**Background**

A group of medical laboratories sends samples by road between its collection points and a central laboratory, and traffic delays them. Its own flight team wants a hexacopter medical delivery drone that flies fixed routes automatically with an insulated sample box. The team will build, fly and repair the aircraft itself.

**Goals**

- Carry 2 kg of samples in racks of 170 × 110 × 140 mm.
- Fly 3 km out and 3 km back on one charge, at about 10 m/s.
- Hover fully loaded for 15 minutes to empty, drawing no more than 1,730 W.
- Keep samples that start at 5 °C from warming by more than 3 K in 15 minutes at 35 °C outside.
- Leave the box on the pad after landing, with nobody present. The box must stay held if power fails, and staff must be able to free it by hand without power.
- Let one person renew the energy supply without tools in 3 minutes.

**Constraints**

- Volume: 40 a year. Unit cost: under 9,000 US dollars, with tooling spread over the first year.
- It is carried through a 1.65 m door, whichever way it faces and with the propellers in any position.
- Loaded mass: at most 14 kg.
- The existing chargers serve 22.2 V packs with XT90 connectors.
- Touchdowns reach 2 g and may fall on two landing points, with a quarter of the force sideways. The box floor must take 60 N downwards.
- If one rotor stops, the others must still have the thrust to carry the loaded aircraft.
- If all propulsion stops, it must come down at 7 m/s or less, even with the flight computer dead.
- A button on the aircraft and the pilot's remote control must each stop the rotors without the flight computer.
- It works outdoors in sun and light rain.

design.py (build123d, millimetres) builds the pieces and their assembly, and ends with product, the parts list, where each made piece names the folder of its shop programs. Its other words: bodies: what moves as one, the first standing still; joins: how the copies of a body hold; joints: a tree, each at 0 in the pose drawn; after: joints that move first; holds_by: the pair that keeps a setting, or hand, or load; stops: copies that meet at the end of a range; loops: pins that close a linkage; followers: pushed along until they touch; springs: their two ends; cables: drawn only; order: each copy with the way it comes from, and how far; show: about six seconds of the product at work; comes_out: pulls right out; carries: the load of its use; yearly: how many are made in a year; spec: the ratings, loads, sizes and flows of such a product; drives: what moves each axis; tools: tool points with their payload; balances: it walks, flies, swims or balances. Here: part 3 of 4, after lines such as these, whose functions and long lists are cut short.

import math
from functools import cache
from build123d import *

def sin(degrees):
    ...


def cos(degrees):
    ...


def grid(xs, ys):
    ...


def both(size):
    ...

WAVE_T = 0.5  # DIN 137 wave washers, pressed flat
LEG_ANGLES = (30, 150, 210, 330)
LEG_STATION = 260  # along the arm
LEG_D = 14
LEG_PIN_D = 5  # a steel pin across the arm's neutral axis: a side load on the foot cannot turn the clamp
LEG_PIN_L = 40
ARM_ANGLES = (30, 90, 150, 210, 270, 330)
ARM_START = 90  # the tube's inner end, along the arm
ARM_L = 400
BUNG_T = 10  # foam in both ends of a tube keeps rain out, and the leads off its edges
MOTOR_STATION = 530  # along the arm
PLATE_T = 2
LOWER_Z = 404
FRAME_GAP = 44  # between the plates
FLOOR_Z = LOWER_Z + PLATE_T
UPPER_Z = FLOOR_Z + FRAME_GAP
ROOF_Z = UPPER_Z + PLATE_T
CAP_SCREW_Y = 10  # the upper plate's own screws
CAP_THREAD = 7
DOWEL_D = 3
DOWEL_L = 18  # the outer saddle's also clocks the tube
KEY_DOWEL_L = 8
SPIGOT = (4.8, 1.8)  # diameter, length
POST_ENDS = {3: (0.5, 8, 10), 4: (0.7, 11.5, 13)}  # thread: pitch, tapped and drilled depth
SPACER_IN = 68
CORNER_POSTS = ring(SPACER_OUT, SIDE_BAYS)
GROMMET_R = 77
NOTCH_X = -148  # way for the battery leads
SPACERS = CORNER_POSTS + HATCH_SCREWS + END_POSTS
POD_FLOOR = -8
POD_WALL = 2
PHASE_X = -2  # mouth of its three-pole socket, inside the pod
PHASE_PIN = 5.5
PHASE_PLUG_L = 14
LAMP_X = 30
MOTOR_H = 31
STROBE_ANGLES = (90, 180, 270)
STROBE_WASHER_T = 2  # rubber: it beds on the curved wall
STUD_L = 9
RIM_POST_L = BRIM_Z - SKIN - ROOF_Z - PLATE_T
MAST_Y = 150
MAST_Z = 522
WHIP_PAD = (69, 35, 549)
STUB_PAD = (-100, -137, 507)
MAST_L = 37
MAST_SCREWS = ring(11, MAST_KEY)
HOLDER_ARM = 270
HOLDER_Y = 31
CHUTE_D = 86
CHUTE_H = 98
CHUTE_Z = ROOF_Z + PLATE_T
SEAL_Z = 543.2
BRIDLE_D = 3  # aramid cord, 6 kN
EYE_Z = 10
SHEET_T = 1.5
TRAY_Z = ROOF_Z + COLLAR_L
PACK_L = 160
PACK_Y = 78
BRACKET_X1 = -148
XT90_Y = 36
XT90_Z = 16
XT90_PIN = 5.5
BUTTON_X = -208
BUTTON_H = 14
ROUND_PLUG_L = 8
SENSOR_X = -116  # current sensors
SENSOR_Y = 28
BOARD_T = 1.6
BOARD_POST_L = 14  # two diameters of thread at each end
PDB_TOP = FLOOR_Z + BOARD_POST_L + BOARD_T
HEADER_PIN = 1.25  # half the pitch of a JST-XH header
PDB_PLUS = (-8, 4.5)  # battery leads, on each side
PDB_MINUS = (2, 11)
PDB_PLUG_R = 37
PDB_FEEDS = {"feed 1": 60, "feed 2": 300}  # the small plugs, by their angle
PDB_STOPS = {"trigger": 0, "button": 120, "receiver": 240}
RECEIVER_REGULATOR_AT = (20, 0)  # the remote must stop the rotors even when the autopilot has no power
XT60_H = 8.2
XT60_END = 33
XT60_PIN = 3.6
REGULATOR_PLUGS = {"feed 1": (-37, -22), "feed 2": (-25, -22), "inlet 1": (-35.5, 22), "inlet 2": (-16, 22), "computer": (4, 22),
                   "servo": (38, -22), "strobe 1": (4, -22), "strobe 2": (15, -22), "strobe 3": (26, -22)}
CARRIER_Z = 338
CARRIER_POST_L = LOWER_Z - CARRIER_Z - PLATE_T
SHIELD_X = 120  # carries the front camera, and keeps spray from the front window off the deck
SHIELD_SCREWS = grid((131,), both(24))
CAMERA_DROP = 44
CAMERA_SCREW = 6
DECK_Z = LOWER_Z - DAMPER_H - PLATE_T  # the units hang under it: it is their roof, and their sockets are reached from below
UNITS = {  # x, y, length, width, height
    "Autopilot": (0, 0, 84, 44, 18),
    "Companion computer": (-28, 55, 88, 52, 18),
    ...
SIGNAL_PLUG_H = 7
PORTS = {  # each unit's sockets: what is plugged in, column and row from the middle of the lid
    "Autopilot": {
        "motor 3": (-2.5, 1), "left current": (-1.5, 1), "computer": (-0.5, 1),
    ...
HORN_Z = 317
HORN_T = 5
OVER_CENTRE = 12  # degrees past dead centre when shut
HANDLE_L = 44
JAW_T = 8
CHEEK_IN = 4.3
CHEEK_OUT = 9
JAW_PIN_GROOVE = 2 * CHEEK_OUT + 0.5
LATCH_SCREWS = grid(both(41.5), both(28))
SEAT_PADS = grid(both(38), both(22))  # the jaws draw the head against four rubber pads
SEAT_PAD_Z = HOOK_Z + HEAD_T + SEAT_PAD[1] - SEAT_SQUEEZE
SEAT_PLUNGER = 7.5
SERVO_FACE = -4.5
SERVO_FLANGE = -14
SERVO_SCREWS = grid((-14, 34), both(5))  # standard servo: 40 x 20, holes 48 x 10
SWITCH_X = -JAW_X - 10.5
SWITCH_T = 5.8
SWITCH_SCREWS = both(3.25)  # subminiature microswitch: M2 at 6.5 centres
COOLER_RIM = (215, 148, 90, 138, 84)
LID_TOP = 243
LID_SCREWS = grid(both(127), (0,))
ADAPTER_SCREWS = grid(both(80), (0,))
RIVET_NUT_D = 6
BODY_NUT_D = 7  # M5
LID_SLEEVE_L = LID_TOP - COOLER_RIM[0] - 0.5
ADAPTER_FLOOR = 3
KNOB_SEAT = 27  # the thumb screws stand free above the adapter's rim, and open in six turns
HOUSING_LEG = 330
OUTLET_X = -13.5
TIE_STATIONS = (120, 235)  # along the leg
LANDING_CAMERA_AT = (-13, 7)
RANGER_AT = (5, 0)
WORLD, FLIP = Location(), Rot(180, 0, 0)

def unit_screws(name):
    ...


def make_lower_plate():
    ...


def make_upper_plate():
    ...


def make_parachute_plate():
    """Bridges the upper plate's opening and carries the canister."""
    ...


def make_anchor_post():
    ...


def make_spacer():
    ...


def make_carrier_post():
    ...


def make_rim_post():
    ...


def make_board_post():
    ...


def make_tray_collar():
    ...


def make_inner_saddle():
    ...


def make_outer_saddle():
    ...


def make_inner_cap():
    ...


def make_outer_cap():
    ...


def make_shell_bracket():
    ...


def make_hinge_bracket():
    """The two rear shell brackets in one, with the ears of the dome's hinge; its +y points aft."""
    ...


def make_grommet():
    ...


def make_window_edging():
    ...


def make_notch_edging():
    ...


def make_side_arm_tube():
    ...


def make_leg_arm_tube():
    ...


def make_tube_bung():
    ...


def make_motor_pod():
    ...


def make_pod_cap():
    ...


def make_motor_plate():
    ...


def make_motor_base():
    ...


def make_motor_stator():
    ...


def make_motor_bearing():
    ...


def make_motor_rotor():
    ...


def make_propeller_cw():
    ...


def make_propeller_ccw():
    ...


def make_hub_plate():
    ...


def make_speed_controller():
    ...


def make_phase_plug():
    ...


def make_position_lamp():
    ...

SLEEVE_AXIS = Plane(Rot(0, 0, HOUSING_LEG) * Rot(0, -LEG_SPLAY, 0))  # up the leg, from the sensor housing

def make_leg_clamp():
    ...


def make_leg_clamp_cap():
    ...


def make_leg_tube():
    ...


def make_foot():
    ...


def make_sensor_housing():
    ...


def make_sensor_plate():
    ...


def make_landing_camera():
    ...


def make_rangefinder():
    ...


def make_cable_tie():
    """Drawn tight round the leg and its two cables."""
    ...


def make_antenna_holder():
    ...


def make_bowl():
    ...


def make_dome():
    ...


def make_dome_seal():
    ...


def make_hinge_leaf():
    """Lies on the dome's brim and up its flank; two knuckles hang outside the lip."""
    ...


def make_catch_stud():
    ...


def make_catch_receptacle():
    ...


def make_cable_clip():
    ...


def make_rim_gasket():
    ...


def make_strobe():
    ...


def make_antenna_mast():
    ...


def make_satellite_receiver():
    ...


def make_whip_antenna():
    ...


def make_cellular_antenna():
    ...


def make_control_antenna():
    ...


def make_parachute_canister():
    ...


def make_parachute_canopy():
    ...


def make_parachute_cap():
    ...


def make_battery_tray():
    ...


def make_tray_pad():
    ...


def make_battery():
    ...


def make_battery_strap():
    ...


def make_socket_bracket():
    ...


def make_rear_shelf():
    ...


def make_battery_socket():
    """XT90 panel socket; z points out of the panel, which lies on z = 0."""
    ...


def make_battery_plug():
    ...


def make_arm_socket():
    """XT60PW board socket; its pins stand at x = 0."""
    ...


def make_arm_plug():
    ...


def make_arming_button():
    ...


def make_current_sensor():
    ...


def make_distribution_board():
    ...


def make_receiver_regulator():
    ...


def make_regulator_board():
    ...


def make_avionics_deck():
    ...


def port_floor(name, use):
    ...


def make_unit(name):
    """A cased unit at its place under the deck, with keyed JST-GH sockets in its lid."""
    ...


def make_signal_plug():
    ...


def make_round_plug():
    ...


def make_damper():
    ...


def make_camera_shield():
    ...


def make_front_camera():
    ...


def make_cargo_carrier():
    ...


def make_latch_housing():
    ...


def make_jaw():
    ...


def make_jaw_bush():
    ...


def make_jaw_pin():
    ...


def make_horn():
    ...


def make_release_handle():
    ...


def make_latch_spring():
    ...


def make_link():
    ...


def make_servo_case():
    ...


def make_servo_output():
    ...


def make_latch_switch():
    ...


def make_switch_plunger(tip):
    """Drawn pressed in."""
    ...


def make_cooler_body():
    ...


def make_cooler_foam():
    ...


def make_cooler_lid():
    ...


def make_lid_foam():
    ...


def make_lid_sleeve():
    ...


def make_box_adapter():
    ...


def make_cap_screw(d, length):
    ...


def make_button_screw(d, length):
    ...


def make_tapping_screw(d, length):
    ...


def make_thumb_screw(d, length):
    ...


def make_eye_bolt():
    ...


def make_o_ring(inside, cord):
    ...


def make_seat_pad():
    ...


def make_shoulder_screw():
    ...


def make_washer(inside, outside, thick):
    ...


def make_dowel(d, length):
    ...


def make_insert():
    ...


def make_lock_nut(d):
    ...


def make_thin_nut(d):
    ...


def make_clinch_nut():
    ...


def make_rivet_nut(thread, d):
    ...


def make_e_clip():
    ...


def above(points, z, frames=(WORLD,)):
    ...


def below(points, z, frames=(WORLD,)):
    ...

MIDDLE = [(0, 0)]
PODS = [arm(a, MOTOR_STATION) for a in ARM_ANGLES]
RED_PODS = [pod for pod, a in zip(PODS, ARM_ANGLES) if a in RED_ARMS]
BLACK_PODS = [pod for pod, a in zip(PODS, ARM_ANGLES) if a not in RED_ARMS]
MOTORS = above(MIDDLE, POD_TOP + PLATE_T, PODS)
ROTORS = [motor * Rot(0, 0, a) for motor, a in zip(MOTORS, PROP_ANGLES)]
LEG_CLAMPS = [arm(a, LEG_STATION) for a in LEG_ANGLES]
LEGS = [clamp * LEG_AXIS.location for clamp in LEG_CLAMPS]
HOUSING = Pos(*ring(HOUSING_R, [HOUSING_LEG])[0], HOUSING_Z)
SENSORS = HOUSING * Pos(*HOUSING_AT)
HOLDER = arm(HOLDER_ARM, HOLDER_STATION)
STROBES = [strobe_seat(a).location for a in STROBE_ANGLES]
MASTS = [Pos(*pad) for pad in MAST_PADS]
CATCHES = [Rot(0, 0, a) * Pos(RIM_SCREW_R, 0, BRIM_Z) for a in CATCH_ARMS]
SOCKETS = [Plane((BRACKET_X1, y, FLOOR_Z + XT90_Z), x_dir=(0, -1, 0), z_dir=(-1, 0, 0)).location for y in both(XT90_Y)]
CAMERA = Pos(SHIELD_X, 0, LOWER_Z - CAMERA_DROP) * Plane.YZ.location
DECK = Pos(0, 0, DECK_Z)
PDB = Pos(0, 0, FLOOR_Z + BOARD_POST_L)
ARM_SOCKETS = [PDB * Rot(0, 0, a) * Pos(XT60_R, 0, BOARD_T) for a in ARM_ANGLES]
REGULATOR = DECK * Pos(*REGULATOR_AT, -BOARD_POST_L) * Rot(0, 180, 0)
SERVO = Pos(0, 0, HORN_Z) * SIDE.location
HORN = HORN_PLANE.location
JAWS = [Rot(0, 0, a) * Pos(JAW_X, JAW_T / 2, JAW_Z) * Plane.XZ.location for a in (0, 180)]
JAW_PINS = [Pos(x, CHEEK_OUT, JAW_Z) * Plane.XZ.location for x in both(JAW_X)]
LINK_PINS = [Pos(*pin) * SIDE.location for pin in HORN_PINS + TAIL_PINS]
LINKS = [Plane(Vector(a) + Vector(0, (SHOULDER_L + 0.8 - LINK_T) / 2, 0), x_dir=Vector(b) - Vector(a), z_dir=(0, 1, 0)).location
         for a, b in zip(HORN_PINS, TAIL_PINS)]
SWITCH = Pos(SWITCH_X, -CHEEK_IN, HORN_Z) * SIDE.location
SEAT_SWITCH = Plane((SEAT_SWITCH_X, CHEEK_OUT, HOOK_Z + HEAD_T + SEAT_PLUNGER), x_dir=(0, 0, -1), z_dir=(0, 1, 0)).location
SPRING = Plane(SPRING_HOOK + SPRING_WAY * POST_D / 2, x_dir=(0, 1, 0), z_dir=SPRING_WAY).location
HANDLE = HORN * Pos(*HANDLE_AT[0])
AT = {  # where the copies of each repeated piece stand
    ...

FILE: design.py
    "Unit screw, nylon patch": above([p for name in UNITS for p in unit_screws(name)], DECK_Z + PLATE_T),
    "Signal plug": [DECK * port_floor(name, use) for name in PORTS for use in PORTS[name]],
    "Camera screw, nylon patch": below(grid(both(CAMERA_SCREW), (0,)), -SHEET_T, [CAMERA]),
    "Shield screw, thread lock": below(SHIELD_SCREWS, LOWER_Z - SHEET_T),
    "Latch insert": above(LATCH_SCREWS, CARRIER_Z),
    "Latch screw, thread lock": above(LATCH_SCREWS, CARRIER_Z + PLATE_T),
    "Servo screw": below(SERVO_SCREWS, SERVO_FLANGE - 2.5, [SERVO]),
    "Switch screw": above(grid((0,), SWITCH_SCREWS), SWITCH_T, [SWITCH]),
    "Switch washer": below(grid((0,), SWITCH_SCREWS), CHEEK_IN - CHEEK_OUT, [SWITCH]),
    "Switch lock nut": below(grid((0,), SWITCH_SCREWS), CHEEK_IN - CHEEK_OUT - 0.3, [SWITCH]),
    "Seat switch screw": above(grid((0,), SWITCH_SCREWS), SWITCH_T, [SEAT_SWITCH]),
    "Seat pad": above(SEAT_PADS, SEAT_PAD_Z),
    "Pin clip": [pin * Pos(0, 0, JAW_PIN_GROOVE) * Rot(0, 0, 90) for pin in JAW_PINS],
    "Body rivet nut": above(LID_SCREWS, COOLER_RIM[0]),
    "Lid rivet nut": above(ADAPTER_SCREWS, LID_TOP),
    "Adapter screw, nylon patch": above(ADAPTER_SCREWS, LID_TOP + ADAPTER_FLOOR),
    "Lid sleeve": above(LID_SCREWS, LID_TOP - LID_SLEEVE_L),
    "Lid wave washer": above(LID_SCREWS, LID_TOP + KNOB_SEAT),
    "Lid thumb screw": above(LID_SCREWS, LID_TOP + KNOB_SEAT + WAVE_T),
    "Screw retainer": above(LID_SCREWS, LID_TOP + 1.5),
}


def copies(piece, places):
    return [place * piece for place in places]


if __name__ == "__main__":
    pod, pod_cap, foot, insert, lock_nut = make_motor_pod(), make_pod_cap(), make_foot(), make_insert(), make_lock_nut(3)
    button_6, button_8, button_12 = (make_button_screw(3, length) for length in (6, 8, 12))
    cap_12, nut_8, washer_3, wave_6 = make_cap_screw(3, 12), make_thin_nut(8), make_washer(3.2, 7, 0.5), make_washer(6.4, 12, WAVE_T)
    assembly = Compound(children=[
        Pos(0, 0, LOWER_Z) * make_lower_plate(),  # Lower plate-1
        Pos(0, 0, UPPER_Z) * make_upper_plate(),  # Upper plate-1
        *copies(make_spacer(), AT["Spacer"]),  # Spacer
        *copies(make_anchor_post(), AT["Anchor post"]),  # Anchor post
        *copies(make_button_screw(4, 12), AT["Anchor screw, thread lock"]),  # Anchor screw, thread lock
        *copies(make_eye_bolt(), AT["Eye bolt, thread lock"]),  # Eye bolt, thread lock
        *copies(make_inner_saddle(), AT["Inner saddle"]),  # Inner saddle
        *copies(make_outer_saddle(), AT["Outer saddle"]),  # Outer saddle
        *copies(make_inner_cap(), AT["Inner cap"]),  # Inner cap
        *copies(make_outer_cap(), AT["Outer cap"]),  # Outer cap
        *copies(make_dowel(DOWEL_D, KEY_DOWEL_L), AT["Key dowel"]),  # Key dowel
        *copies(make_dowel(DOWEL_D, DOWEL_L), AT["Arm dowel"]),  # Arm dowel
        *copies(button_8, AT["Lower frame screw, thread lock"]),  # Lower frame screw, thread lock
        *copies(button_8, AT["Upper frame screw, thread lock"]),  # Upper frame screw, thread lock
        *copies(make_cap_screw(3, 30), AT["Inner clamp screw, thread lock"]),  # Inner clamp screw, thread lock
        *copies(make_cap_screw(3, 25), AT["Outer clamp screw, thread lock"]),  # Outer clamp screw, thread lock
        *copies(make_grommet(), AT["Grommet"]),  # Grommet
        *copies(make_window_edging(), AT["Window edging"]),  # Window edging
        Pos(NOTCH_X, 0, UPPER_Z) * make_notch_edging(),  # Notch edging-1
        *copies(make_clinch_nut(), AT["Clinch nut"]),  # Clinch nut
        *copies(make_shell_bracket(), AT["Shell bracket"]),  # Shell bracket
        Pos(0, 0, ROOF_Z) * Rot(0, 0, 90) * make_hinge_bracket(),  # Hinge bracket-1
        *copies(make_button_screw(3, 10), AT["Shell bracket screw, thread lock"]),  # Shell bracket screw, thread lock
        *copies(make_leg_arm_tube(), AT["Leg arm tube"]),  # Leg arm tube
        *copies(make_side_arm_tube(), AT["Side arm tube"]),  # Side arm tube
        *copies(make_tube_bung(), AT["Tube bung"]),  # Tube bung
        *copies(pod, RED_PODS),  # Red pod
        *copies(pod, BLACK_PODS),  # Black pod
        *copies(pod_cap, RED_PODS),  # Red pod cap
        *copies(pod_cap, BLACK_PODS),  # Black pod cap
        *copies(insert, AT["Pod insert"]),  # Pod insert
        *copies(cap_12, AT["Pod screw, thread lock"]),  # Pod screw, thread lock
        *copies(make_motor_plate(), AT["Motor plate"]),  # Motor plate
        *copies(make_grommet(), AT["Motor grommet"]),  # Motor grommet
        *copies(button_8, AT["Plate screw, thread lock"]),  # Plate screw, thread lock
        *copies(button_6, AT["Motor screw, thread lock"]),  # Motor screw, thread lock
        *copies(make_motor_base(), MOTORS),  # Motor base
        *copies(make_motor_stator(), MOTORS),  # Motor stator
        *copies(make_motor_bearing(), AT["Motor bearing"]),  # Motor bearing
        *copies(make_motor_rotor(), ROTORS),  # Motor rotor
        *copies(make_propeller_cw(), above(MIDDLE, MOTOR_H, ROTORS[0::2])),  # Propeller CW
        *copies(make_propeller_ccw(), above(MIDDLE, MOTOR_H, ROTORS[1::2])),  # Propeller CCW
        *copies(make_hub_plate(), AT["Hub plate"]),  # Hub plate
        *copies(make_cap_screw(3, 16), AT["Hub screw, thread lock"]),  # Hub screw, thread lock
        *copies(make_speed_controller(), AT["Speed controller"]),  # Speed controller
        *copies(make_phase_plug(), AT["Phase plug"]),  # Phase plug
        *copies(make_position_lamp(), AT["Position lamp"]),  # Position lamp
        *copies(button_6, AT["Floor screw, nylon patch"]),  # Floor screw, nylon patch
        *copies(make_leg_clamp(), LEG_CLAMPS),  # Leg clamp
        *copies(make_leg_clamp_cap(), LEG_CLAMPS),  # Leg clamp cap
        *copies(make_dowel(LEG_PIN_D, LEG_PIN_L), AT["Leg pin"]),  # Leg pin
        *copies(insert, AT["Leg insert"]),  # Leg insert
        *copies(cap_12, AT["Leg clamp screw, thread lock"]),  # Leg clamp screw, thread lock
        *copies(make_leg_tube(), AT["Leg tube"]),  # Leg tube
        *copies(make_cap_screw(3, 25), AT["Leg bolt"]),  # Leg bolt
        *copies(lock_nut, AT["Leg lock nut"]),  # Leg lock nut
        *copies(foot, AT["Red foot"]),  # Red foot
        *copies(foot, AT["Black foot"]),  # Black foot
        HOUSING * make_sensor_housing(),  # Sensor housing-1
        SENSORS * Pos(0, 0, -PLATE_T) * make_sensor_plate(),  # Sensor plate-1
        SENSORS * make_landing_camera(),  # Landing camera-1
        SENSORS * make_rangefinder(),  # Rangefinder-1
        *copies(insert, AT["Housing insert"]),  # Housing insert
        *copies(button_8, AT["Housing screw, thread lock"]),  # Housing screw, thread lock
        *copies(make_cap_screw(2, 6), AT["Sensor screw, nylon patch"]),  # Sensor screw, nylon patch
        *copies(make_cable_tie(), AT["Cable tie"]),  # Cable tie
        HOLDER * make_antenna_holder(),  # Antenna holder-1
        HOLDER * Pos(0, HOLDER_Y, 0) * make_control_antenna(),  # Control antenna-1
        *copies(make_cap_screw(3, 16), AT["Pinch screw"]),  # Pinch screw
        *copies(lock_nut, AT["Pinch lock nut"]),  # Pinch lock nut
        Location() * make_bowl(),  # Bowl-1
        Location() * make_dome(),  # Dome-1
        Pos(0, 0, SEAL_Z) * make_dome_seal(),  # Dome seal-1
        Location() * make_hinge_leaf(),  # Hinge leaf-1
        *copies(insert, AT["Leaf insert"]),  # Leaf insert
        *copies(make_shoulder_screw(), AT["Hinge screw, thread lock"]),  # Hinge screw, thread lock
        *copies(button_12, AT["Leaf screw"]),  # Leaf screw
        *copies(washer_3, AT["Leaf washer"]),  # Leaf washer
        *copies(lock_nut, AT["Leaf lock nut"]),  # Leaf lock nut
        *copies(make_catch_stud(), AT["Catch stud"]),  # Catch stud
        *copies(wave_6, AT["Catch wave washer"]),  # Catch wave washer
        *copies(make_e_clip(), AT["Catch clip"]),  # Catch clip
        *copies(make_catch_receptacle(), CATCHES),  # Catch receptacle
        *copies(button_6, AT["Catch screw, thread lock"]),  # Catch screw, thread lock
        *copies(make_cable_clip(), AT["Dome cable clip"]),  # Dome cable clip
        *copies(make_cable_clip(), AT["Frame cable clip"]),  # Frame cable clip
        *copies(make_rim_post(), AT["Rim post"]),  # Rim post
        *copies(washer_3, AT["Rim washer"]),  # Rim washer
        *copies(button_8, AT["Rim screw, nylon patch"]),  # Rim screw, nylon patch
        *copies(make_rim_gasket(), AT["Rim gasket"]),  # Rim gasket
        *copies(make_strobe(), AT["Strobe"]),  # Strobe
        *copies(make_washer(8, 14, STROBE_WASHER_T), AT["Strobe washer"]),  # Strobe washer
        *copies(nut_8, AT["Strobe nut"]),  # Strobe nut
        *copies(make_antenna_mast(), MASTS),  # Antenna mast
        *copies(make_satellite_receiver(), AT["Satellite receiver"]),  # Satellite receiver
        *copies(button_8, AT["Receiver screw, nylon patch"]),  # Receiver screw, nylon patch
        *copies(insert, AT["Mast insert"]),  # Mast insert
        *copies(washer_3, AT["Mast washer"]),  # Mast washer
        *copies(button_8, AT["Mast screw, nylon patch"]),  # Mast screw, nylon patch
        Pos(*WHIP_PAD) * make_whip_antenna(),  # Whip antenna-1
        Pos(*STUB_PAD) * make_cellular_antenna(),  # Cellular antenna-1
        *copies(wave_6, AT["Antenna wave washer"]),  # Antenna wave washer
        *copies(make_thin_nut(6), AT["Antenna nut"]),  # Antenna nut
        *copies(make_round_plug(), AT["Coax plug"]),  # Coax plug
        *copies(make_round_plug(), AT["Round plug"]),  # Round plug
        Pos(0, 0, ROOF_Z) * make_parachute_plate(),  # Parachute plate-1
        Pos(0, 0, CHUTE_Z) * make_parachute_canister(),  # Parachute canister-1
        Pos(0, 0, CHUTE_Z) * make_parachute_canopy(),  # Parachute canopy-1
        Pos(0, 0, CHUTE_Z + CHUTE_H) * make_parachute_cap(),  # Parachute cap-1
        *copies(button_8, AT["Canister screw, thread lock"]),  # Canister screw, thread lock
        Pos(0, 0, TRAY_Z) * make_battery_tray(),  # Battery tray-1
        *copies(make_tray_collar(), AT["Tray collar"]),  # Tray collar
        *copies(cap_12, AT["Tray screw, thread lock"]),  # Tray screw, thread lock
        *copies(make_tray_pad(), AT["Tray pad"]),  # Tray pad
        *copies(make_battery(), AT["Battery"]),  # Battery
        *copies(make_battery_strap(), AT["Strap"]),  # Strap
        Pos(0, 0, FLOOR_Z) * make_socket_bracket(),  # Socket bracket-1
        *copies(button_6, AT["Bracket screw, thread lock"]),  # Bracket screw, thread lock
        Pos(0, 0, LOWER_Z) * make_rear_shelf(),  # Rear shelf-1
        *copies(button_6, AT["Shelf screw, thread lock"]),  # Shelf screw, thread lock
        *copies(make_battery_socket(), SOCKETS),  # Power socket

        *copies(make_battery_plug(), SOCKETS),  # Power plug
        *copies(button_6, AT["Socket screw, nylon patch"]),  # Socket screw, nylon patch
        Pos(BUTTON_X, 0, FLOOR_Z) * make_arming_button(),  # Arming button-1
        Pos(BUTTON_X, 0, LOWER_Z) * FLIP * make_washer(8.4, 16, WAVE_T),  # Button wave washer-1
        Pos(BUTTON_X, 0, LOWER_Z - WAVE_T) * FLIP * nut_8,  # Button nut-1
        *copies(make_current_sensor(), AT["Current sensor"]),  # Current sensor
        PDB * make_distribution_board(),  # Distribution board-1
        *copies(make_arm_socket(), ARM_SOCKETS),  # Arm socket
        *copies(make_arm_plug(), ARM_SOCKETS),  # Arm plug
        PDB * Pos(*RECEIVER_REGULATOR_AT, BOARD_T) * make_receiver_regulator(),  # Receiver regulator-1
        REGULATOR * make_regulator_board(),  # Regulator board-1
        *copies(make_board_post(), AT["Board post"]),  # Board post
        *copies(button_8, AT["Board post screw, nylon patch"]),  # Board post screw, nylon patch
        *copies(button_8, AT["Board screw, nylon patch"]),  # Board screw, nylon patch
        Pos(0, 0, CARRIER_Z + PLATE_T) * FLIP * make_cargo_carrier(),  # Cargo carrier-1
        *copies(make_carrier_post(), AT["Carrier post"]),  # Carrier post
        *copies(button_8, AT["Post screw, thread lock"]),  # Post screw, thread lock
        *copies(button_8, AT["Carrier screw, thread lock"]),  # Carrier screw, thread lock
        *copies(make_damper(), AT["Damper"]),  # Damper
        *copies(button_6, AT["Damper screw, nylon patch"]),  # Damper screw, nylon patch
        Pos(0, 0, DECK_Z) * make_avionics_deck(),  # Avionics deck-1
        *copies(button_6, AT["Deck screw, nylon patch"]),  # Deck screw, nylon patch
        DECK * make_unit("Autopilot"),  # Autopilot-1
        DECK * make_unit("Companion computer"),  # Companion computer-1
        DECK * make_unit("Cellular modem"),  # Cellular modem-1
        DECK * make_unit("Telemetry radio"),  # Telemetry radio-1
        DECK * make_unit("Control receiver"),  # Control receiver-1
        DECK * make_unit("Parachute trigger"),  # Parachute trigger-1
        *copies(button_6, AT["Unit screw, nylon patch"]),  # Unit screw, nylon patch
        *copies(make_signal_plug(), AT["Signal plug"]),  # Signal plug
        CAMERA * make_front_camera(),  # Front camera-1
        *copies(button_6, AT["Camera screw, nylon patch"]),  # Camera screw, nylon patch
        Pos(0, 0, LOWER_Z) * FLIP * make_camera_shield(),  # Camera shield-1
        *copies(button_6, AT["Shield screw, thread lock"]),  # Shield screw, thread lock
        Location() * make_latch_housing(),  # Latch housing-1
        *copies(insert, AT["Latch insert"]),  # Latch insert
        *copies(button_8, AT["Latch screw, thread lock"]),  # Latch screw, thread lock
        SERVO * make_servo_case(),  # Servo case-1
        SERVO * Rot(0, 0, -OVER_CENTRE) * make_servo_output(),  # Servo output-1
        *copies(make_tapping_screw(2.9, 9.5), AT["Servo screw"]),  # Servo screw
        HORN * make_horn(),  # Horn-1
        SERVO * Pos(0, 0, JAW_T / 2) * washer_3,  # Horn washer-1
        SERVO * Pos(0, 0, JAW_T / 2 + 0.5) * button_6,  # Horn screw, thread lock-1
        HANDLE * FLIP * make_release_handle(),  # Release handle-1
        HANDLE * Pos(0, 0, HORN_T) * button_12,  # Handle screw, thread lock-1
        SPRING * make_latch_spring(),  # Latch spring-1
        *copies(make_link(), LINKS),  # Link
        *copies(make_washer(4.3, 9, 0.8), LINK_PINS),  # Link washer
        *copies(make_shoulder_screw(), LINK_PINS),  # Shoulder screw, thread lock
        *copies(make_jaw(), JAWS),  # Jaw
        *copies(make_jaw_bush(), JAWS),  # Jaw bush
        *copies(make_jaw_pin(), JAW_PINS),  # Jaw pin
        *copies(make_e_clip(), AT["Pin clip"]),  # Pin clip
        SWITCH * make_latch_switch(),  # Latch switch-1
        SWITCH * make_switch_plunger(6),  # Switch plunger-1
        *copies(make_cap_screw(2, 14), AT["Switch screw"]),  # Switch screw
        *copies(make_washer(2.2, 5, 0.3), AT["Switch washer"]),  # Switch washer
        *copies(make_lock_nut(2), AT["Switch lock nut"]),  # Switch lock nut
        SEAT_SWITCH * make_latch_switch(),  # Seat switch-1
        SEAT_SWITCH * make_switch_plunger(SEAT_PLUNGER),  # Seat plunger-1
        *copies(make_tapping_screw(2.2, 13), AT["Seat switch screw"]),  # Seat switch screw
        *copies(make_seat_pad(), AT["Seat pad"]),  # Seat pad
        Location() * make_cooler_body(),  # Cooler body-1
        Location() * make_cooler_foam(),  # Cooler foam-1
        Location() * make_cooler_lid(),  # Cooler lid-1
        Location() * make_lid_foam(),  # Lid foam-1
        Pos(0, 0, LID_TOP) * make_box_adapter(),  # Box adapter-1
        *copies(make_rivet_nut(5, BODY_NUT_D), AT["Body rivet nut"]),  # Body rivet nut
        *copies(make_rivet_nut(4, RIVET_NUT_D), AT["Lid rivet nut"]),  # Lid rivet nut
        *copies(make_button_screw(4, 12), AT["Adapter screw, nylon patch"]),  # Adapter screw, nylon patch
        *copies(make_lid_sleeve(), AT["Lid sleeve"]),  # Lid sleeve
        *copies(make_washer(5.3, 10, WAVE_T), AT["Lid wave washer"]),  # Lid wave washer
        *copies(make_thumb_screw(5, 60), AT["Lid thumb screw"]),  # Lid thumb screw
        *copies(make_o_ring(4.5, 1.5), AT["Screw retainer"]),  # Screw retainer
    ])


# ---------------------------------------------------------------- the product

UP, DOWN, FORE, AFT, LEFT, RIGHT = (0, 0, 1), (0, 0, -1), (1, 0, 0), (-1, 0, 0), (0, 1, 0), (0, -1, 0)


def spot(place, point=(0, 0, 0)):
    return [round(v, 4) for v in (place * Pos(*point)).position]


def heading(place, way=UP):
    return [round(v, 6) for v in (place * Pos(*way)).position - place.position]


def named(name, numbers=None):
    return [f"{name}-{n}" for n in numbers or range(1, len(AT[name]) + 1)]


def batch(n, count):
    """The numbers of the n-th set of count copies."""
    return range((n - 1) * count + 1, n * count + 1)


def fit(name, numbers=None, travel=20, way=UP):
    """Steps that bring copies in along their own axis; those that come the same way share a step."""
    steps = {}
    for n in numbers or range(1, len(AT[name]) + 1):
        steps.setdefault(tuple(heading(AT[name][n - 1], way)), []).append(f"{name}-{n}")
    return [{"put": names, "from": list(side), "travel": travel} for side, names in steps.items()]


def put(names, way=UP, travel=40):
    return {"put": [names] if isinstance(names, str) else names, "from": list(way), "travel": travel}


def aside(name, steps, way, travel):
    return [{"group": name, "steps": steps}, put("@" + name, way, travel)]


POD_NAMES = [("Red", 1), ("Black", 1), ("Black", 2), ("Black", 3), ("Black", 4), ("Red", 2)]
TUBE_NAMES = ["Leg arm tube-1", "Side arm tube-1", "Leg arm tube-2", "Leg arm tube-3", "Side arm tube-2", "Leg arm tube-4"]
BRACKET_NAMES = ["Shell bracket-1", "Shell bracket-2", "Hinge bracket-1", "Hinge bracket-1", "Shell bracket-3", "Shell bracket-4"]
FOOT_NAMES = ["Red foot-1", "Black foot-1", "Black foot-2", "Red foot-2"]
PROPELLERS = [f"Propeller {hand}-{n}" for n in (1, 2, 3) for hand in ("CW", "CCW")]
SIX, FOUR, TWO = range(1, 7), range(1, 5), (1, 2)


def arm_steps(n):
    """An arm is built and wired on the bench, then laid in its two saddles and clamped before the next one."""
    (colour, k), angle, up, down = POD_NAMES[n - 1], ARM_ANGLES[n - 1], heading(PODS[n - 1]), heading(PODS[n - 1], DOWN)
    motor = [f"Motor base-{n}", f"Motor stator-{n}", *named("Motor bearing", batch(n, 2)), f"Motor rotor-{n}"]
    holder = [*aside("control antenna", [put("Antenna holder-1"), put("Control antenna-1", up), *fit("Antenna wave washer", [3]),
                                         *fit("Antenna nut", [3])], heading(HOLDER, FORE), 260),
              *fit("Pinch screw", [2], 19), *fit("Pinch lock nut", [2], 6)]
    steps = [
        put(TUBE_NAMES[n - 1]), *(fit("Leg pin", [LEG_ANGLES.index(angle) + 1], 40) if angle in LEG_ANGLES else []),
        *(holder if angle == HOLDER_ARM else []), *fit("Tube bung", batch(n, 2), way=DOWN),
        *aside(f"pod {n}", [put(f"{colour} pod-{k}"), *fit("Pod insert", batch(n, 8)), *fit("Speed controller", [n], way=DOWN),
                            *fit("Position lamp", [n], way=DOWN), *fit("Floor screw, nylon patch", batch(n, 4), 30)], down, 40),
        put(f"{colour} pod cap-{k}", up), *fit("Pod screw, thread lock", batch(n, 4), 25),
        {"put": [f"Phase plug-{n}"], "path": [heading(PODS[n - 1], (8, 0, 0)), heading(PODS[n - 1], (0, 0, 30))]},
        *aside(f"motor {n}", [put(f"Motor plate-{n}"), *fit("Motor grommet", [n]), put(motor, up),
                              *fit("Motor screw, thread lock", batch(n, 4))], up, 30),
        *fit("Plate screw, thread lock", batch(n, 4), 45)]
    return [*aside(f"arm {n}", steps, UP, 50), put(f"Inner cap-{n}"), *fit("Inner clamp screw, thread lock", batch(n, 2), 40),
            put(f"Outer cap-{n}"), *fit("Outer clamp screw, thread lock", batch(n, 2), 40), *fit("Arm plug", [n], 12, FORE)]


def saddle_steps(saddle, dowel):
    return [step for n in SIX for step in aside(f"{saddle} {n}", [put(f"{saddle}-{n}"), *fit(dowel, [n], way=DOWN)], UP, 20)]


def mast_steps(n):
    return [*aside(f"mast {n}", [put(f"Antenna mast-{n}"), *fit("Mast insert", batch(n, 3)), *fit("Satellite receiver", [n]),
                                 *fit("Receiver screw, nylon patch", batch(n, 3))], UP, 20),
            *fit("Mast washer", batch(n, 3)), *fit("Mast screw, nylon patch", batch(n, 3))]


def leg_steps(n):
    down_leg = heading(LEGS[n - 1])
    housing = [*aside("sensors", [put("Sensor plate-1"), put(["Landing camera-1", "Rangefinder-1"]), *fit("Sensor screw, nylon patch")],
                      DOWN, 18),
               *fit("Housing screw, thread lock")]
    housing = [*aside("sensor housing", [put("Sensor housing-1"), *fit("Housing insert")], down_leg, 260),
               *fit("Pinch screw", [1]), *fit("Pinch lock nut", [1]), *housing]
    return [
        *aside(f"leg clamp {n}", [put(f"Leg clamp-{n}"), *fit("Leg insert", batch(n, 4))], heading(LEG_CLAMPS[n - 1], DOWN), 30),
        put(f"Leg clamp cap-{n}", heading(LEG_CLAMPS[n - 1])), *fit("Leg clamp screw, thread lock", batch(n, 4), 25),
        *fit("Leg tube", [n], 60), *fit("Leg bolt", [n], 40), *fit("Leg lock nut", [n]),
        *(housing if LEG_ANGLES[n - 1] == HOUSING_LEG else []), put(FOOT_NAMES[n - 1], down_leg)]


# Edge trim is worked on along its edge, and each small plug goes in once both ends of its lead are in place
ORDER = [
    {"put": ["Lower plate-1"]}, *fit("Clinch nut", FOUR), *fit("Grommet"), *fit("Window edging", TWO),
    *saddle_steps("Inner saddle", "Key dowel"), *fit("Lower frame screw, thread lock", batch(1, 12)),
    *saddle_steps("Outer saddle", "Arm dowel"), *fit("Lower frame screw, thread lock", batch(2, 12)),
    *fit("Spacer"), *fit("Lower frame screw, thread lock", range(25, 25 + len(SPACERS))),
    *fit("Anchor post"), *fit("Anchor screw, thread lock"), *fit("Carrier post", way=DOWN), *fit("Post screw, thread lock"),
    *fit("Damper", way=DOWN), *fit("Damper screw, nylon patch"),
    *fit("Board post", batch(1, 4)), *fit("Board post screw, nylon patch", batch(1, 4)),
    # Board, current sensors and battery sockets are soldered into one harness on the bench, and laid on the open lower plate
    *aside("distribution", [put("Distribution board-1"), *fit("Arm socket"), put("Receiver regulator-1")], UP, 50), *fit("Current sensor"),
    *aside("sockets", [put("Socket bracket-1"), *fit("Clinch nut", (5, 6)), put(["Power socket-1", "Power socket-2"], FORE),
                       *fit("Socket screw, nylon patch")], UP, 50),
    *fit("Board screw, nylon patch", batch(1, 4)), *fit("Bracket screw, thread lock", travel=50),
    *[step for n in SIX for step in arm_steps(n)],
    put("Upper plate-1"), *fit("Window edging", (3, 4)), put("Notch edging-1", AFT, 10),
    *aside("parachute", [put("Parachute plate-1"), put(["Parachute canister-1", "Parachute canopy-1", "Parachute cap-1"]),
                         *fit("Canister screw, thread lock")], UP, 30),
    *fit("Upper frame screw, thread lock"), *fit("Shell bracket"), put("Hinge bracket-1"), *fit("Shell bracket screw, thread lock"),
    *fit("Rim post", way=DOWN), *fit("Frame cable clip"), put(named("Catch receptacle", TWO)), *fit("Catch screw, thread lock"),
    *fit("Tray collar"), put("Battery tray-1", UP, 110), *fit("Tray screw, thread lock"), *fit("Eye bolt, thread lock"), put("Dome seal-1"),
    *[step for n in FOUR for step in leg_steps(n)], {"put": named("Cable tie"), "in_place": "tied"},
    *aside("deck", [
        put("Avionics deck-1"), put([name + "-1" for name in UNITS], DOWN), *fit("Unit screw, nylon patch"),
        *fit("Board post", batch(2, 4)), *fit("Board post screw, nylon patch", batch(2, 4)), put("Regulator board-1", DOWN),
        *fit("Board screw, nylon patch", batch(2, 4))], DOWN, 70),
    *fit("Deck screw, nylon patch"),
    *aside("camera", [put("Camera shield-1"), put("Front camera-1", FORE), *fit("Camera screw, nylon patch")], DOWN, 70),
    *fit("Shield screw, thread lock"),
    *fit("Tray pad", travel=100), *fit("Battery", travel=100), {"put": named("Strap"), "in_place": "threaded"},
    *aside("dome", [
        put("Dome-1"), *aside("leaf", [put("Hinge leaf-1"), *fit("Leaf insert")], UP, 30),
        *fit("Leaf screw"), *fit("Leaf washer"), *fit("Leaf lock nut"), *mast_steps(1), *mast_steps(2),
        put(["Whip antenna-1", "Cellular antenna-1"]), *fit("Antenna wave washer", TWO), *fit("Antenna nut", TWO), *fit("Coax plug"),
        *fit("Dome cable clip")], UP, 120),
    *fit("Hinge screw, thread lock"), *fit("Catch wave washer"),
    *[{**put(f"Catch stud-{n}"), "turn": {"at": spot(catch), "axis": UP, "angle": 90}} for n, catch in zip(TWO, CATCHES)],
    *fit("Catch clip", travel=12, way=AFT),
    *fit("Signal plug"),  # from below, in the open; the latch's three leads reach while the carrier is still 70 mm down
    *[{"group": f"jaw {n}", "steps": [put(f"Jaw-{n}"), put(f"Jaw bush-{n}", LEFT, 15)]} for n in TWO],
    {"group": "latch", "steps": [
        put("Latch housing-1"), *fit("Latch insert"), *fit("Seat pad", way=DOWN),
        put(["Servo case-1", "Servo output-1"], RIGHT, 50), *fit("Servo screw"),
        put("@jaw 1", FORE, 30), put("@jaw 2", AFT, 30), put(["Jaw pin-1", "Jaw pin-2"], LEFT, 25), *fit("Pin clip", travel=12, way=AFT),
        put(["Latch switch-1", "Switch plunger-1"], LEFT, 20), *fit("Switch screw"), *fit("Switch washer"), *fit("Switch lock nut"),
        put(["Seat switch-1", "Seat plunger-1"], UP, 15), *fit("Seat switch screw"),
        *aside("horn", [put("Horn-1"), put("Handle screw, thread lock-1", RIGHT), put("Release handle-1", LEFT)], LEFT, 40),
        put("Horn washer-1", LEFT), put("Horn screw, thread lock-1", LEFT),
        put(named("Link washer", FOUR), LEFT, 12), put(["Link-1", "Link-2"], LEFT, 12),
        put(named("Shoulder screw, thread lock", FOUR), LEFT), put("Latch spring-1", LEFT)]},
    *aside("carrier", [put("Cargo carrier-1"), put("@latch", DOWN), *fit("Latch screw, thread lock")], DOWN, 70),
    *fit("Carrier screw, thread lock"),
    *aside("bowl", [put("Bowl-1"), *fit("Strobe"), *fit("Strobe washer"), *fit("Strobe nut"), *fit("Round plug", (1, 2, 3)),
                    *fit("Rim gasket")], DOWN, 200),
    *fit("Rim washer", travel=6), *fit("Rim screw, nylon patch", travel=12),
    *aside("shelf", [put("Rear shelf-1"), put("Arming button-1"), put("Button wave washer-1", DOWN), put("Button nut-1", DOWN),
                     *fit("Round plug", [4])], AFT, 70),
    *fit("Shelf screw, thread lock"),
    *[put(name, heading(rotor)) for name, rotor in zip(PROPELLERS, ROTORS)], *fit("Hub plate"), *fit("Hub screw, thread lock"),
    put(["Power plug-1", "Power plug-2"], AFT, 60),  # power only once the propellers are screwed down
    {"group": "adapter", "steps": [put("Box adapter-1"), *fit("Lid wave washer"), *fit("Lid thumb screw", travel=70),
                                   *fit("Screw retainer", travel=40, way=DOWN)]},
    {"group": "lid", "steps": [put("Cooler lid-1"), {"put": ["Lid foam-1"], "in_place": "poured"}, *fit("Lid rivet nut"),
                               *fit("Lid sleeve", travel=40), put("@adapter"), *fit("Adapter screw, nylon patch")]},
    {"group": "cooler", "steps": [put("Cooler body-1"), {"put": ["Cooler foam-1"], "in_place": "poured"}, *fit("Body rivet nut"),
                                  put("@lid")]},
    put("@cooler", DOWN, 25),  # it goes in while the servo holds the jaws open
]


def lead(d, finish, start, points, end, frame=WORLD, on_dome=0):
    """A cable that leaves along start and arrives along end. A point may name its own direction; the first few may ride on the dome."""
    spots = [Vector(*p[:3]) for p in points]
    runs = [(b - a).normalized() for a, b in zip(spots, spots[1:])]
    ways = [start, *[p[3] if len(p) > 3 else a + b for p, a, b in zip(points[1:], runs, runs[1:])], end]
    return {"d": d, "finish": finish, "through": [["dome" if k < on_dome else "frame", spot(frame, p), heading(frame, Vector(*w).normalized())]
                                                  for k, (p, w) in enumerate(zip(spots, ways))]}


def on(place, point, way=None, frame=WORLD):
    """A point of one place, and its direction, in the coordinates of a frame."""
    there = frame.inverse() * place
    return (*spot(there, point), *([heading(there, way)] if way else []))


def port(name, use):
    """A plug in the lid of a unit under the deck."""
    return tuple(spot(DECK * port_floor(name, use), (0, 0, SIGNAL_PLUG_H)))


def header(name):
    """A plug on the regulator board."""
    return tuple(spot(REGULATOR, (*REGULATOR_PLUGS[name], BOARD_T)))


def board_plug(angle, pin=0):
    """A small plug on the distribution board."""
    return on(PDB * Rot(0, 0, angle), (PDB_PLUG_R, pin, BOARD_T))


RED, BLACK, GREY, YELLOW = "red rubber", "black rubber", "grey rubber", "yellow rubber"
SIDES = {1: "left", -1: "right"}
LOOM_Z = 350  # the looms hang between the deck's units and the cargo carrier, so that drips leave them below the plugs
BEND = 10
DROP_X = 98  # cables pass the plates by the front and rear windows
DROP_Z = LOOM_Z + BEND


def loom(a, b, z=LOOM_Z):
    """The two ends of a level run under the deck."""
    run = (Vector(*b[:2]) - Vector(*a[:2])).normalized()
    return [(p[0] + s * run.X, p[1] + s * run.Y, z, run) for p, s in zip((a, b), both(BEND))]


def hop(a, b):
    """From one hanging socket to another."""
    return lead(2.4, GREY, DOWN, [a, *loom(a, b, LOOM_Z + 3), b], UP)


def drop(x, y, top, end):
    """Straight down through the windows and past the deck's edge, then under the deck to a socket."""
    return [(x, y, top, DOWN), (x, y, DROP_Z, DOWN), *loom((x, y), end), end]


def sided(points, side):
    """A way on the left, or its mirror image."""
    return [(x, side * y, z, *[(u, side * v, w) for u, v, w in way]) for x, y, z, *way in points]


def arm_cables(n):
    """Three leads run through both bungs and over the leg's pin; the motor's three lie in a loop that lets its plate lift 50 mm."""
    pod, bay, plug = PODS[n - 1], Rot(0, 0, ARM_ANGLES[n - 1]), ARM_SOCKETS[n - 1]
    mouth, back, cables = ARM_START - MOTOR_STATION, PHASE_X + PHASE_PLUG_L, []

    def in_tube(y, z):
        return [(mouth, y, z, FORE), (mouth + BUNG_T, y, z, FORE), (LEG_STATION - MOTOR_STATION, y, z + 6.2, FORE),
                (mouth + ARM_L - BUNG_T, y, z, FORE), (mouth + ARM_L, y, z, FORE)]

    for s, colour in ((1, RED), (-1, BLACK)):
        supply = [on(plug, (XT60_END, s * XT60_PIN, XT60_H / 2), frame=pod), *in_tube(s * 1.75, 0.8), (-25.5, s * 3.6, POD_FLOOR)]
        lamp = [(PHASE_X - 5, 0.6, 3.5), (PHASE_X - 1, 0.6, 7.5, FORE), (LAMP_X - 6, 0.6, 7.5, FORE), (LAMP_X, 0.6, 1.5, DOWN),
                (LAMP_X, 0.6, POD_FLOOR + POD_WALL)]
        phase = [(-22.8, 3, 15.5), (-31.8, 3, 6.5, DOWN), (-23.6, 6.8, -2.5, (cos(25), sin(25), 0)), (-6, 12.5, -1.5, FORE),
                 (back, 12.5, 1.6 * s, FORE), (back + 9, 3.5, 1.6 * s, RIGHT), (back, -PHASE_PIN, 0)]
        cables += [lead(3.4, colour, FORE, supply, (1, 0, -2), pod), lead(1.1, colour, UP, sided(lamp, s), DOWN, pod),
                   lead(3, colour, AFT, sided(phase, s), AFT, pod)]
    phase = [(-23, 0, 15.5), (-32, 0, 6.5, DOWN), (-23.8, 3.6, -2.5, (cos(25), sin(25), 0)), (-13, 11.6, 3), (back, 17, 6, FORE),
             (back + 9, 8.5, 3, (0, -17, -6)), (back, 0, 0)]
    socket, edge = port("Autopilot", f"motor {n}"), on(bay, (116, 0, DROP_Z), UP)
    signal = [socket, *loom(socket, edge), edge, on(bay, (116, 0, DECK_Z - 3), UP), on(bay, (116 - BEND, 0, DECK_Z + 7), AFT),
              on(bay, (GROMMET_R + 7, 0, DECK_Z + 7), AFT), on(bay, (GROMMET_R, 0, LOWER_Z - 2), UP), on(bay, (GROMMET_R, 0, FLOOR_Z + 2), UP),
              *[on(pod, p[:3], FORE) for p in in_tube(0, -2.3)], on(pod, (-27, 0, POD_FLOOR))]
    return [*cables, lead(3, YELLOW, AFT, phase, AFT, pod), lead(2, GREY, DOWN, signal, heading(pod, (1, 0, -1)))]


def battery_cables(side):
    z, cables = FLOOR_Z + XT90_Z, []
    through_sensor = [(SENSOR_X - 9, SENSOR_Y, z, FORE), (SENSOR_X + 7, SENSOR_Y, z, FORE), (-80, 16, z + 7)]
    over_sensor = [(SENSOR_X, SENSOR_Y + 6, z + 14), (-84, 21, z + 15)]
    for k, colour, middle, (x, y) in ((-XT90_PIN, RED, through_sensor, PDB_PLUS), (XT90_PIN, BLACK, over_sensor, PDB_MINUS)):
        pack = [(-PACK_L / 2, PACK_Y - 14 + k, 484), (-122, 34 + k, 478), (-157, 11 + k, 453), (-182, 8.5 + k, 440, AFT),
                (-199, 22 + k, 431), (BRACKET_X1 - 34, XT90_Y + k, z)]
        bus = [(BRACKET_X1 + 8, XT90_Y + k, z), *middle, (x - 18, y + 1, PDB_TOP + 18, FORE), (x, y, PDB_TOP)]
        cables += [lead(5, colour, AFT, sided(pack, side), FORE), lead(5, colour, FORE, sided(bus, side), DOWN)]
    sense = [(SENSOR_X + 9, side * (SENSOR_Y - 6), FLOOR_Z + 10), *drop(-DROP_X, side * 18, FLOOR_Z, port("Autopilot", f"{SIDES[side]} current"))]
    return [*cables, lead(1.6, GREY, FORE, sense, UP)]


def sensor_cable(top, use, y):
    """From the sensor housing up the leg, in through the saddle and under the deck to the computer."""
    bay, sleeve, socket = Rot(0, 0, HOUSING_LEG), HOUSING * SLEEVE_AXIS.location, port("Companion computer", use)
    way = [on(SENSORS, top), on(sleeve, (OUTLET_X, y, 50), UP), on(sleeve, (OUTLET_X + 0.5, y, 70), UP),
           *[on(LEGS[3], (y, -LEG_D / 2 - 1.1, z), DOWN) for z in TIE_STATIONS[::-1]],
           on(bay, (258, y, 395)), on(bay, (232, y, 424), AFT), on(bay, (205, y, 420.3), AFT), on(bay, (174, y, 400)),
           *loom(on(bay, (120, y, 0)), socket, LOOM_Z - 3), socket]
    return lead(2, BLACK, UP, way, UP)


def strobe_cable(n, side):
    (x, y, z), plug = header(f"strobe {n}"), on(AT["Round plug"][n - 1], (side, 0, ROUND_PLUG_L))
    pin = (x - side * HEADER_PIN, y, z)
    way = [plug, *loom(on(Rot(0, 0, STROBE_ANGLES[n - 1]), (112, side, 0)), pin, LOOM_Z - 3), pin]
    return lead(1.3, RED if side > 0 else BLACK, heading(STROBES[n - 1], DOWN), way, UP)


def regulator_feed(name, side, pole):
    (x, y, z), lane = header(name), 15 + pole * HEADER_PIN
    way = [board_plug(PDB_FEEDS[name], pole * HEADER_PIN), *sided([(32, lane + 12, 435), (84, lane, 434, FORE)], side),
           *drop(DROP_X, side * lane, 420, (x + pole * HEADER_PIN, y, z))]
    return lead(1.6, RED if pole > 0 else BLACK, UP, way, UP)


def dome_cable(d, way, side, lane, socket):
    """Clipped round under the dome to the hinge, where a loop along the axis takes the swing; then down the rear window."""
    clips, along, slot = AT["Dome cable clip"], FORE if side > 0 else AFT, (0, lane, 4.4 - 1.3 * side)
    way = [*way, on(clips[2 - side], slot, along), on(clips[2], slot, along)]
    loop = [(-176 + lane, -48, 470), (-170 + lane, -80, 468, RIGHT), (-184, -94 - lane, 463, AFT)]
    run = [(-184, -42 - lane, 458), (-150, -28 - lane, 459), (-DROP_X - 12, -11 - lane, 463)]
    held = on(AT["Frame cable clip"][side > 0], (0, -lane, 4), along)
    return lead(d, BLACK, DOWN, [*way, *sided(loop, side), held, *sided(run, side), *drop(-DROP_X, -side * (8 + lane), UPPER_Z + 1, socket)], UP,
                on_dome=len(way))


def satellite_cable(n, side):
    way = [on(MASTS[n], (0, 0, MAST_L)), *sided([(0, MAST_Y, 500, DOWN), (-14, 156, 487), (-84, 152, 483)], side)]
    return dome_cable(2.4, way, side, -1.4, port("Autopilot", f"{SIDES[side]} satellite"))


def antenna_cables():
    """Coaxial: the screen is the way back."""
    whip, stub = (on(plug, (0, 0, ROUND_PLUG_L)) for plug in AT["Coax plug"])
    whip = [whip, (61, 42, 522, (-1, 1, 0)), on(AT["Dome cable clip"][0], (0, 0, 4), FORE), (-90, 98, 512.5)]
    socket = port("Control receiver", "antenna")
    control = [on(HOLDER, (0, HOLDER_Y, -STUD_L)), (21, -248, 420), (3, -230, 424.5, LEFT), (3, -205, 420.8, LEFT), (0, -174, 400),
               *loom((-14, -118), socket), socket]
    return [dome_cable(2, whip, 1, 1.4, port("Telemetry radio", "antenna")),
            dome_cable(2, [stub, (-108, -131, 480)], -1, 1.4, port("Cellular modem", "antenna")),
            lead(1.6, BLACK, heading(HOLDER, DOWN), control, UP)]


def stop_cables():
    """Three ways to the distribution board's switches that don't pass the autopilot."""
    button = [(BUTTON_X, 0, FLOOR_Z + BUTTON_H + ROUND_PLUG_L), (-198, 0, 436, FORE), (-160, 0, 436, FORE), (-138, 7, 438), (-100, 15, 445, FORE),
              (-32, 28, 444, (4, 1, 0)), board_plug(PDB_STOPS["button"])]
    receiver = [board_plug(PDB_STOPS["receiver"]), (-32, -27, 444, (-5, 2, 0)), (-86, -5, 444, (-4, 1, 0)),
                *drop(-DROP_X, -2, 432, port("Control receiver", "stop"))]
    trigger = [board_plug(PDB_STOPS["trigger"]), (48, -4, 433), (68, -7.5, 433, FORE), (86, -6, 432, FORE),
               *drop(DROP_X, -6, 420, port("Parachute trigger", "stop"))]
    return [lead(1.6, GREY, UP, button, DOWN), lead(1.6, GREY, UP, receiver, UP), lead(1.6, GREY, UP, trigger, UP)]


def device_cables():
    ejector = [(CHUTE_D / 2 - 1, 9, 463), (DROP_X - BEND, 9, 463, FORE), *drop(DROP_X, 9, ROOF_Z + 1, port("Parachute trigger", "ejector"))]
    camera = [(SHIELD_X + 8, 11, LOWER_Z - CAMERA_DROP), (127, 38, 357), (114, 50, 353)]
    servo = [(20, SERVO_FACE - 37, HORN_Z), (24, -92, 313, RIGHT), (20, -112, 332, UP), (14, -104, 349)]
    shut = [(SWITCH_X - 1.5, -1.4, HORN_Z), (-98, 8, 313), (-114, 30, 332), (-100, 42, 348)]
    seat = [on(SEAT_SWITCH, (-1.5, 0, SWITCH_T / 2)), (-23, 22, 294), (-26, 88, 308, LEFT), (-20, 108, 330, UP), (-18, 100, 348)]
    runs = [(2, BLACK, LEFT, camera, port("Companion computer", "front camera")), (2.4, GREY, RIGHT, servo, header("servo")),
            (1.6, GREY, AFT, shut, port("Autopilot", "latch")), (1.6, GREY, UP, seat, port("Autopilot", "seat"))]
    return [lead(2, GREY, FORE, ejector, UP), *[lead(d, colour, start, [*way, *loom(way[-1], end), end], UP) for d, colour, start, way, end in runs]]


def bridle(way):
    """From the canopy's riser out under the cap, and down outside the canister to an eye on the frame."""
    r, top, eye = (CHUTE_D + BRIDLE_D) / 2 + 0.3, CHUTE_Z + CHUTE_H, TRAY_Z + SHEET_T + EYE_Z
    points = [(24, 0, top - 6), (r - 6, 0, top - 1.6, FORE), (r, 0, top - 7.6, DOWN), (r, 0, eye + 30, DOWN), (r + 12, -10, eye + 4),
              (SPACER_IN - 3.5, 0, eye)]
    return lead(BRIDLE_D, "yellow fabric", (1, 0, 1), points, LEFT, Rot(0, 0, way))


def dome_stay(side):
    """A cord with an eye under a mast screw and a tray screw: it comes taut as the dome stands open, and takes the wind off the hinge."""
    (x, y), (u, v) = MAST_SCREWS[2], CORNER_POSTS[1]
    way = [(x, MAST_Y + y, MAST_Z - 3.5), (0, 140, 495), (50, 136, 470, FORE), (82, 154, 464, LEFT), (50, 175, 462, AFT), (-40, 170, 464),
           (u, v + 13, 474, RIGHT), (u, v, TRAY_Z + SHEET_T + 3)]
    return lead(2, "black fabric", DOWN, sided(way, side), DOWN, on_dome=1)


# Supply rails
#   22.2 V (25.2 full): two 6S 10 Ah packs -> XT90 anti-spark plugs -> Hall sensors -> distribution board; 10 AWG, 86 A in hover at 13.0 kg, held to 90 A a pack
#     each pack has its own short-circuit protection; each arm has a power switch and a 40 A fuse; feeds 1 and 2 have a fuse each
#   5 V A, 2 A, from feed 1: autopilot (inlet 1, with the pack voltage from a divider), and through it GNSS, radio, sensors, switches: 0.9 A
#   5 V B, 2 A, from feed 2: nothing but the autopilot's inlet 2, which takes over if A or its feed fails
#   5 V C, 3 A, from feed 2: companion computer (three poles a side), and through it modem, cameras and rangefinder: 1.8 A
#   5 V D, 5 A, from feed 2: latch servo (3.5 A stalled) and the three strobes
#   5 V E, 0.5 A, from a fused regulator on the distribution board, ahead of the six power switches: nothing but the control receiver,
#     0.1 A, by a core beside its STOP line
#   3.7 V: the parachute trigger's own cell
# Drivers and inputs
#   each motor: its 50 A speed controller, by three 16 AWG phases and an MR60; the controller by an XT60, a 14 AWG pair and a signal lead
#   each position lamp: the speed controller beside it.  Servo and strobes: regulator board, on two signals from the autopilot
#   arming button, remote kill (control receiver) and parachute trigger: each pulls the distribution board's STOP line low, which opens
#     all six power switches without the autopilot; the trigger does so before it fires the ejector. STOP rests at the packs' voltage:
#     the button's contact pulls it directly, receiver and trigger through a transistor each, by a high logic output of 3.3 or 5 V
#   seat switch and latch switch: inputs of the autopilot, which shuts the jaws once the head is home, and arms only when they are shut
#   signal cables are sheathed, with two to six cores: each carries supply and return too, and is drawn as one; only the lead between
#     autopilot and control receiver has no supply core
CABLES = [
    *[cable for n in SIX for cable in arm_cables(n)],
    *[cable for side in SIDES for cable in battery_cables(side)],
    *[regulator_feed(name, side, pole) for name, side in zip(PDB_FEEDS, SIDES) for pole in both(1)],
    *[satellite_cable(n, side) for n, side in enumerate(SIDES)],
    *[strobe_cable(n, side) for n in (1, 2, 3) for side in SIDES],
    sensor_cable((*RANGER_AT, 13), "rangefinder", -1.05), sensor_cable((*LANDING_CAMERA_AT, 14), "landing camera", 1.05),
    *antenna_cables(), *stop_cables(), *device_cables(),
    *[hop(header(inlet), port("Autopilot", inlet)) for inlet in ("inlet 1", "inlet 2")],
    hop(header("computer"), port("Companion computer", "supply")),
    hop(port("Autopilot", "computer"), port("Companion computer", "autopilot")),
    hop(port("Companion computer", "modem"), port("Cellular modem", "computer")),
    hop(port("Autopilot", "radio"), port("Telemetry radio", "autopilot")),
    hop(port("Autopilot", "receiver"), port("Control receiver", "autopilot")),
    hop(port("Autopilot", "trigger"), port("Parachute trigger", "autopilot")),
    bridle(0), bridle(180), dome_stay(1), dome_stay(-1),
]


def made(folder, material, finish, **more):
    return {"folder": folder, "material": material, "finish": finish, **more}


def bought(name, finish, grams=None, **more):
    return {"bought": name, "finish": finish, **({"grams": grams} if grams else {}), **more}


def tapped(points, z0, z1, d=3, pitch=0.5, male=False):
    return [{"male": male, "d": d, "pitch": pitch, "from": [x, y, z0], "to": [x, y, z1]} for x, y in points]


def post_threads(length, d=3):
    pitch, tapped_to, drilled_to = POST_ENDS[d]
    if length < 2 * drilled_to:
        return tapped(MIDDLE, 0, length, d, pitch)
    return tapped(MIDDLE, 0, tapped_to, d, pitch) + tapped(MIDDLE, length, length - tapped_to, d, pitch)


AL6061 = "aluminium 6061-T6"
AL7075 = "aluminium 7075-T6"
AL5052 = "aluminium 5052-H32"
ANODISED = "black anodised"
NYLON = "black plastic"
CRIMSON = "#8e1f34 plastic"
MOTOR = "brushless outrunner motor 4414, 400 rpm/V, 22.2 V 800 W, sensorless"
SERVO_NAME = "standard servo 40 x 20, 5 V, 2.5 N m, metal gears, with potentiometer"
MICROSWITCH = "subminiature microswitch 30 V 0.1 A"
PARACHUTE = "spring-ejected rescue parachute 72 inch, for 13 kg at 6 m/s"
STANDARD = {
    "ISO7380 M3x6": ["Motor screw, thread lock", "Floor screw, nylon patch", "Bracket screw, thread lock", "Shelf screw, thread lock",
                     "Socket screw, nylon patch", "Damper screw, nylon patch", "Deck screw, nylon patch", "Unit screw, nylon patch",
                     "Camera screw, nylon patch", "Shield screw, thread lock", "Catch screw, thread lock", "Horn screw, thread lock"],
    "ISO7380 M3x8": ["Lower frame screw, thread lock", "Upper frame screw, thread lock", "Plate screw, thread lock",
                     "Housing screw, thread lock", "Rim screw, nylon patch", "Board post screw, nylon patch", "Board screw, nylon patch",
                     "Canister screw, thread lock", "Post screw, thread lock", "Carrier screw, thread lock", "Latch screw, thread lock",
                     "Mast screw, nylon patch", "Receiver screw, nylon patch"],
    "ISO7380 M3x10": ["Shell bracket screw, thread lock"],
    "ISO7380 M3x12": ["Leaf screw", "Handle screw, thread lock"],
    "ISO7380 M4x12": ["Adapter screw, nylon patch", "Anchor screw, thread lock"],
    "ISO4762 M2x6": ["Sensor screw, nylon patch"],
    "ISO4762 M3x12": ["Pod screw, thread lock", "Leg clamp screw, thread lock", "Tray screw, thread lock"],
    "ISO4762 M3x16": ["Hub screw, thread lock", "Pinch screw"],
    "ISO4762 M3x25": ["Leg bolt", "Outer clamp screw, thread lock"],
    "ISO4762 M3x30": ["Inner clamp screw, thread lock"],
    "TAPPING 2.9x9.5": ["Servo screw"],
    "TAPPING 2.2x13": ["Seat switch screw"],
    "ISO4762 M2x14": ["Switch screw"],
    "ISO7089 M2": ["Switch washer"],
    "ISO10511 M2": ["Switch lock nut"],
    "DIN137 M5": ["Lid wave washer"],
    "DIN137 M6": ["Antenna wave washer"],
    "DIN137 M8": ["Button wave washer"],
    "INSERT M3x6": ["Pod insert", "Leg insert", "Housing insert", "Latch insert", "Leaf insert", "Mast insert"],
    "ISO10511 M3": ["Leg lock nut", "Pinch lock nut", "Leaf lock nut"],
    "ISO4035 M6": ["Antenna nut"],
    "ISO4035 M8": ["Strobe nut", "Button nut"],
    "ISO7089 M3": ["Rim washer", "Horn washer", "Leaf washer", "Mast washer"],
    "NYLON M4": ["Link washer"],
    "CLINCH M3": ["Clinch nut"],
    "ISO2338 3x8": ["Key dowel"],
    "ISO2338 3x18": ["Arm dowel"],
    "ISO2338 5x40": ["Leg pin"],
    "ORING 4.5x1.5": ["Screw retainer"],
    "FOOT 10x4": ["Seat pad"],
    "DIN6799 4": ["Pin clip", "Catch clip"],
}
UNIT_NAMES = {
    "Autopilot": ("flight controller module 5 V 2.5 W with three inertial sensors and barometer", 60),
    "Companion computer": ("single-board computer 5 V 5 W in its case", 90),
    "Cellular modem": ("LTE modem module 5 V 2 W", 35),
    "Telemetry radio": ("telemetry radio module 915 MHz 5 V 1 W", 22),
    "Control receiver": ("remote control receiver module 2.4 GHz 5 V 0.5 W", 15),
    "Parachute trigger": ("parachute trigger module with its own inertial sensor and reserve supply", 35),
}
ANTENNA_STUD = tapped(MIDDLE, 0, -STUD_L, 6, 1, True)
CAP_THREADS = tapped(grid((0,), both(CAP_SCREW_Y)), 0, CAP_THREAD)
# A bought unit's material is that of its case; in plastic cases the threads and studs are metal
PIECES = {
    "Lower plate": made("lower_plate", AL7075, ANODISED),
    "Upper plate": made("upper_plate", AL7075, ANODISED),
    "Spacer": made("spacer", AL6061, ANODISED, threads=post_threads(FRAME_GAP)),
    "Release handle": made("release_handle", AL6061, ANODISED, threads=post_threads(HANDLE_L)[:1]),
    "Anchor post": made("anchor_post", AL6061, ANODISED, threads=post_threads(FRAME_GAP, 4)),
    "Carrier post": made("carrier_post", AL6061, ANODISED, threads=post_threads(CARRIER_POST_L)),
    "Rim post": made("rim_post", AL6061, ANODISED, threads=post_threads(RIM_POST_L + SPIGOT[1])),
    "Board post": made("board_post", "acetal (POM)", "white plastic", threads=post_threads(BOARD_POST_L)),
    "Tray collar": made("tray_collar", AL6061, ANODISED),
    "Inner saddle": made("inner_saddle", AL6061, ANODISED),
    "Outer saddle": made("outer_saddle", AL6061, ANODISED),
    "Inner cap": made("inner_cap", AL6061, ANODISED, threads=CAP_THREADS),
    "Outer cap": made("outer_cap", AL6061, ANODISED, threads=CAP_THREADS),
    "Shell bracket": made("shell_bracket", AL7075, ANODISED),
    "Hinge bracket": made("hinge_bracket", AL5052, ANODISED),
    "Hinge leaf": made("hinge_leaf", "PA12", NYLON),
    "Leg arm tube": made("leg_arm_tube", AL7075, ANODISED),
    "Side arm tube": made("side_arm_tube", AL7075, ANODISED),
    "Tube bung": made("tube_bung", "foam", "dark grey foam"),
    "Red pod": made("motor_pod", "PA12", CRIMSON),
    "Black pod": made("motor_pod", "PA12", NYLON),
    "Red pod cap": made("pod_cap", "PA12", CRIMSON),
    "Black pod cap": made("pod_cap", "PA12", NYLON),
    "Motor plate": made("motor_plate", AL7075, ANODISED),
    "Hub plate": made("hub_plate", AL7075, ANODISED),
    "Leg clamp": made("leg_clamp", "PA12", NYLON),
    "Leg clamp cap": made("leg_clamp_cap", "PA12", NYLON),
    "Leg tube": made("leg_tube", AL7075, ANODISED),
    "Red foot": made("foot", "rubber EPDM", "#8e1f34 rubber"),
    "Black foot": made("foot", "rubber EPDM", BLACK),
    "Sensor housing": made("sensor_housing", "PA12", NYLON),
    "Sensor plate": made("sensor_plate", AL7075, ANODISED),
    "Antenna holder": made("antenna_holder", "PA12", NYLON),
    "Bowl": made("bowl", "ABS", "#c4c6c8 paint"),
    "Dome": made("dome", "ABS", "#1c1b2b paint"),
    "Rim gasket": made("rim_gasket", "foam", "dark grey foam"),
    "Dome seal": made("dome_seal", "foam", "dark grey foam"),
    "Antenna mast": made("antenna_mast", "PA12", NYLON),

    "Battery tray": made("battery_tray", AL5052, ANODISED),
    "Tray pad": made("tray_pad", "rubber EPDM", BLACK),
    "Socket bracket": made("socket_bracket", AL5052, ANODISED),
    "Rear shelf": made("rear_shelf", AL7075, ANODISED),
    "Parachute plate": made("parachute_plate", AL7075, ANODISED),
    "Lid sleeve": made("lid_sleeve", AL6061, "aluminium"),
    "Distribution board": made("distribution_board", "FR4", "green"),
    "Regulator board": made("regulator_board", "FR4", "green"),
    "Cargo carrier": made("cargo_carrier", AL5052, ANODISED),
    "Camera shield": made("camera_shield", AL5052, ANODISED),
    "Avionics deck": made("avionics_deck", "phenolic laminate", NYLON),
    "Latch housing": made("latch_housing", "PA12", NYLON),
    "Horn": made("horn", AL6061, "aluminium"),
    "Latch spring": made("latch_spring", "stainless steel 304", "stainless steel"),
    "Link": made("link", AL7075, "aluminium"),
    "Jaw": made("jaw", AL6061, "aluminium"),
    "Jaw bush": made("jaw_bush", "phosphor bronze", "bronze"),
    "Jaw pin": made("jaw_pin", "stainless steel 303", "stainless steel"),
    "Box adapter": made("box_adapter", "PA12", "#b02a45 plastic"),
    "Cooler body": made("cooler_body", "PP", "#b02a45 plastic"),
    "Cooler lid": made("cooler_lid", "PP", "white plastic"),
    "Cooler foam": bought("two-part polyurethane foaming resin, 90 g", "#e8dcb0 foam", 90, material="foam"),
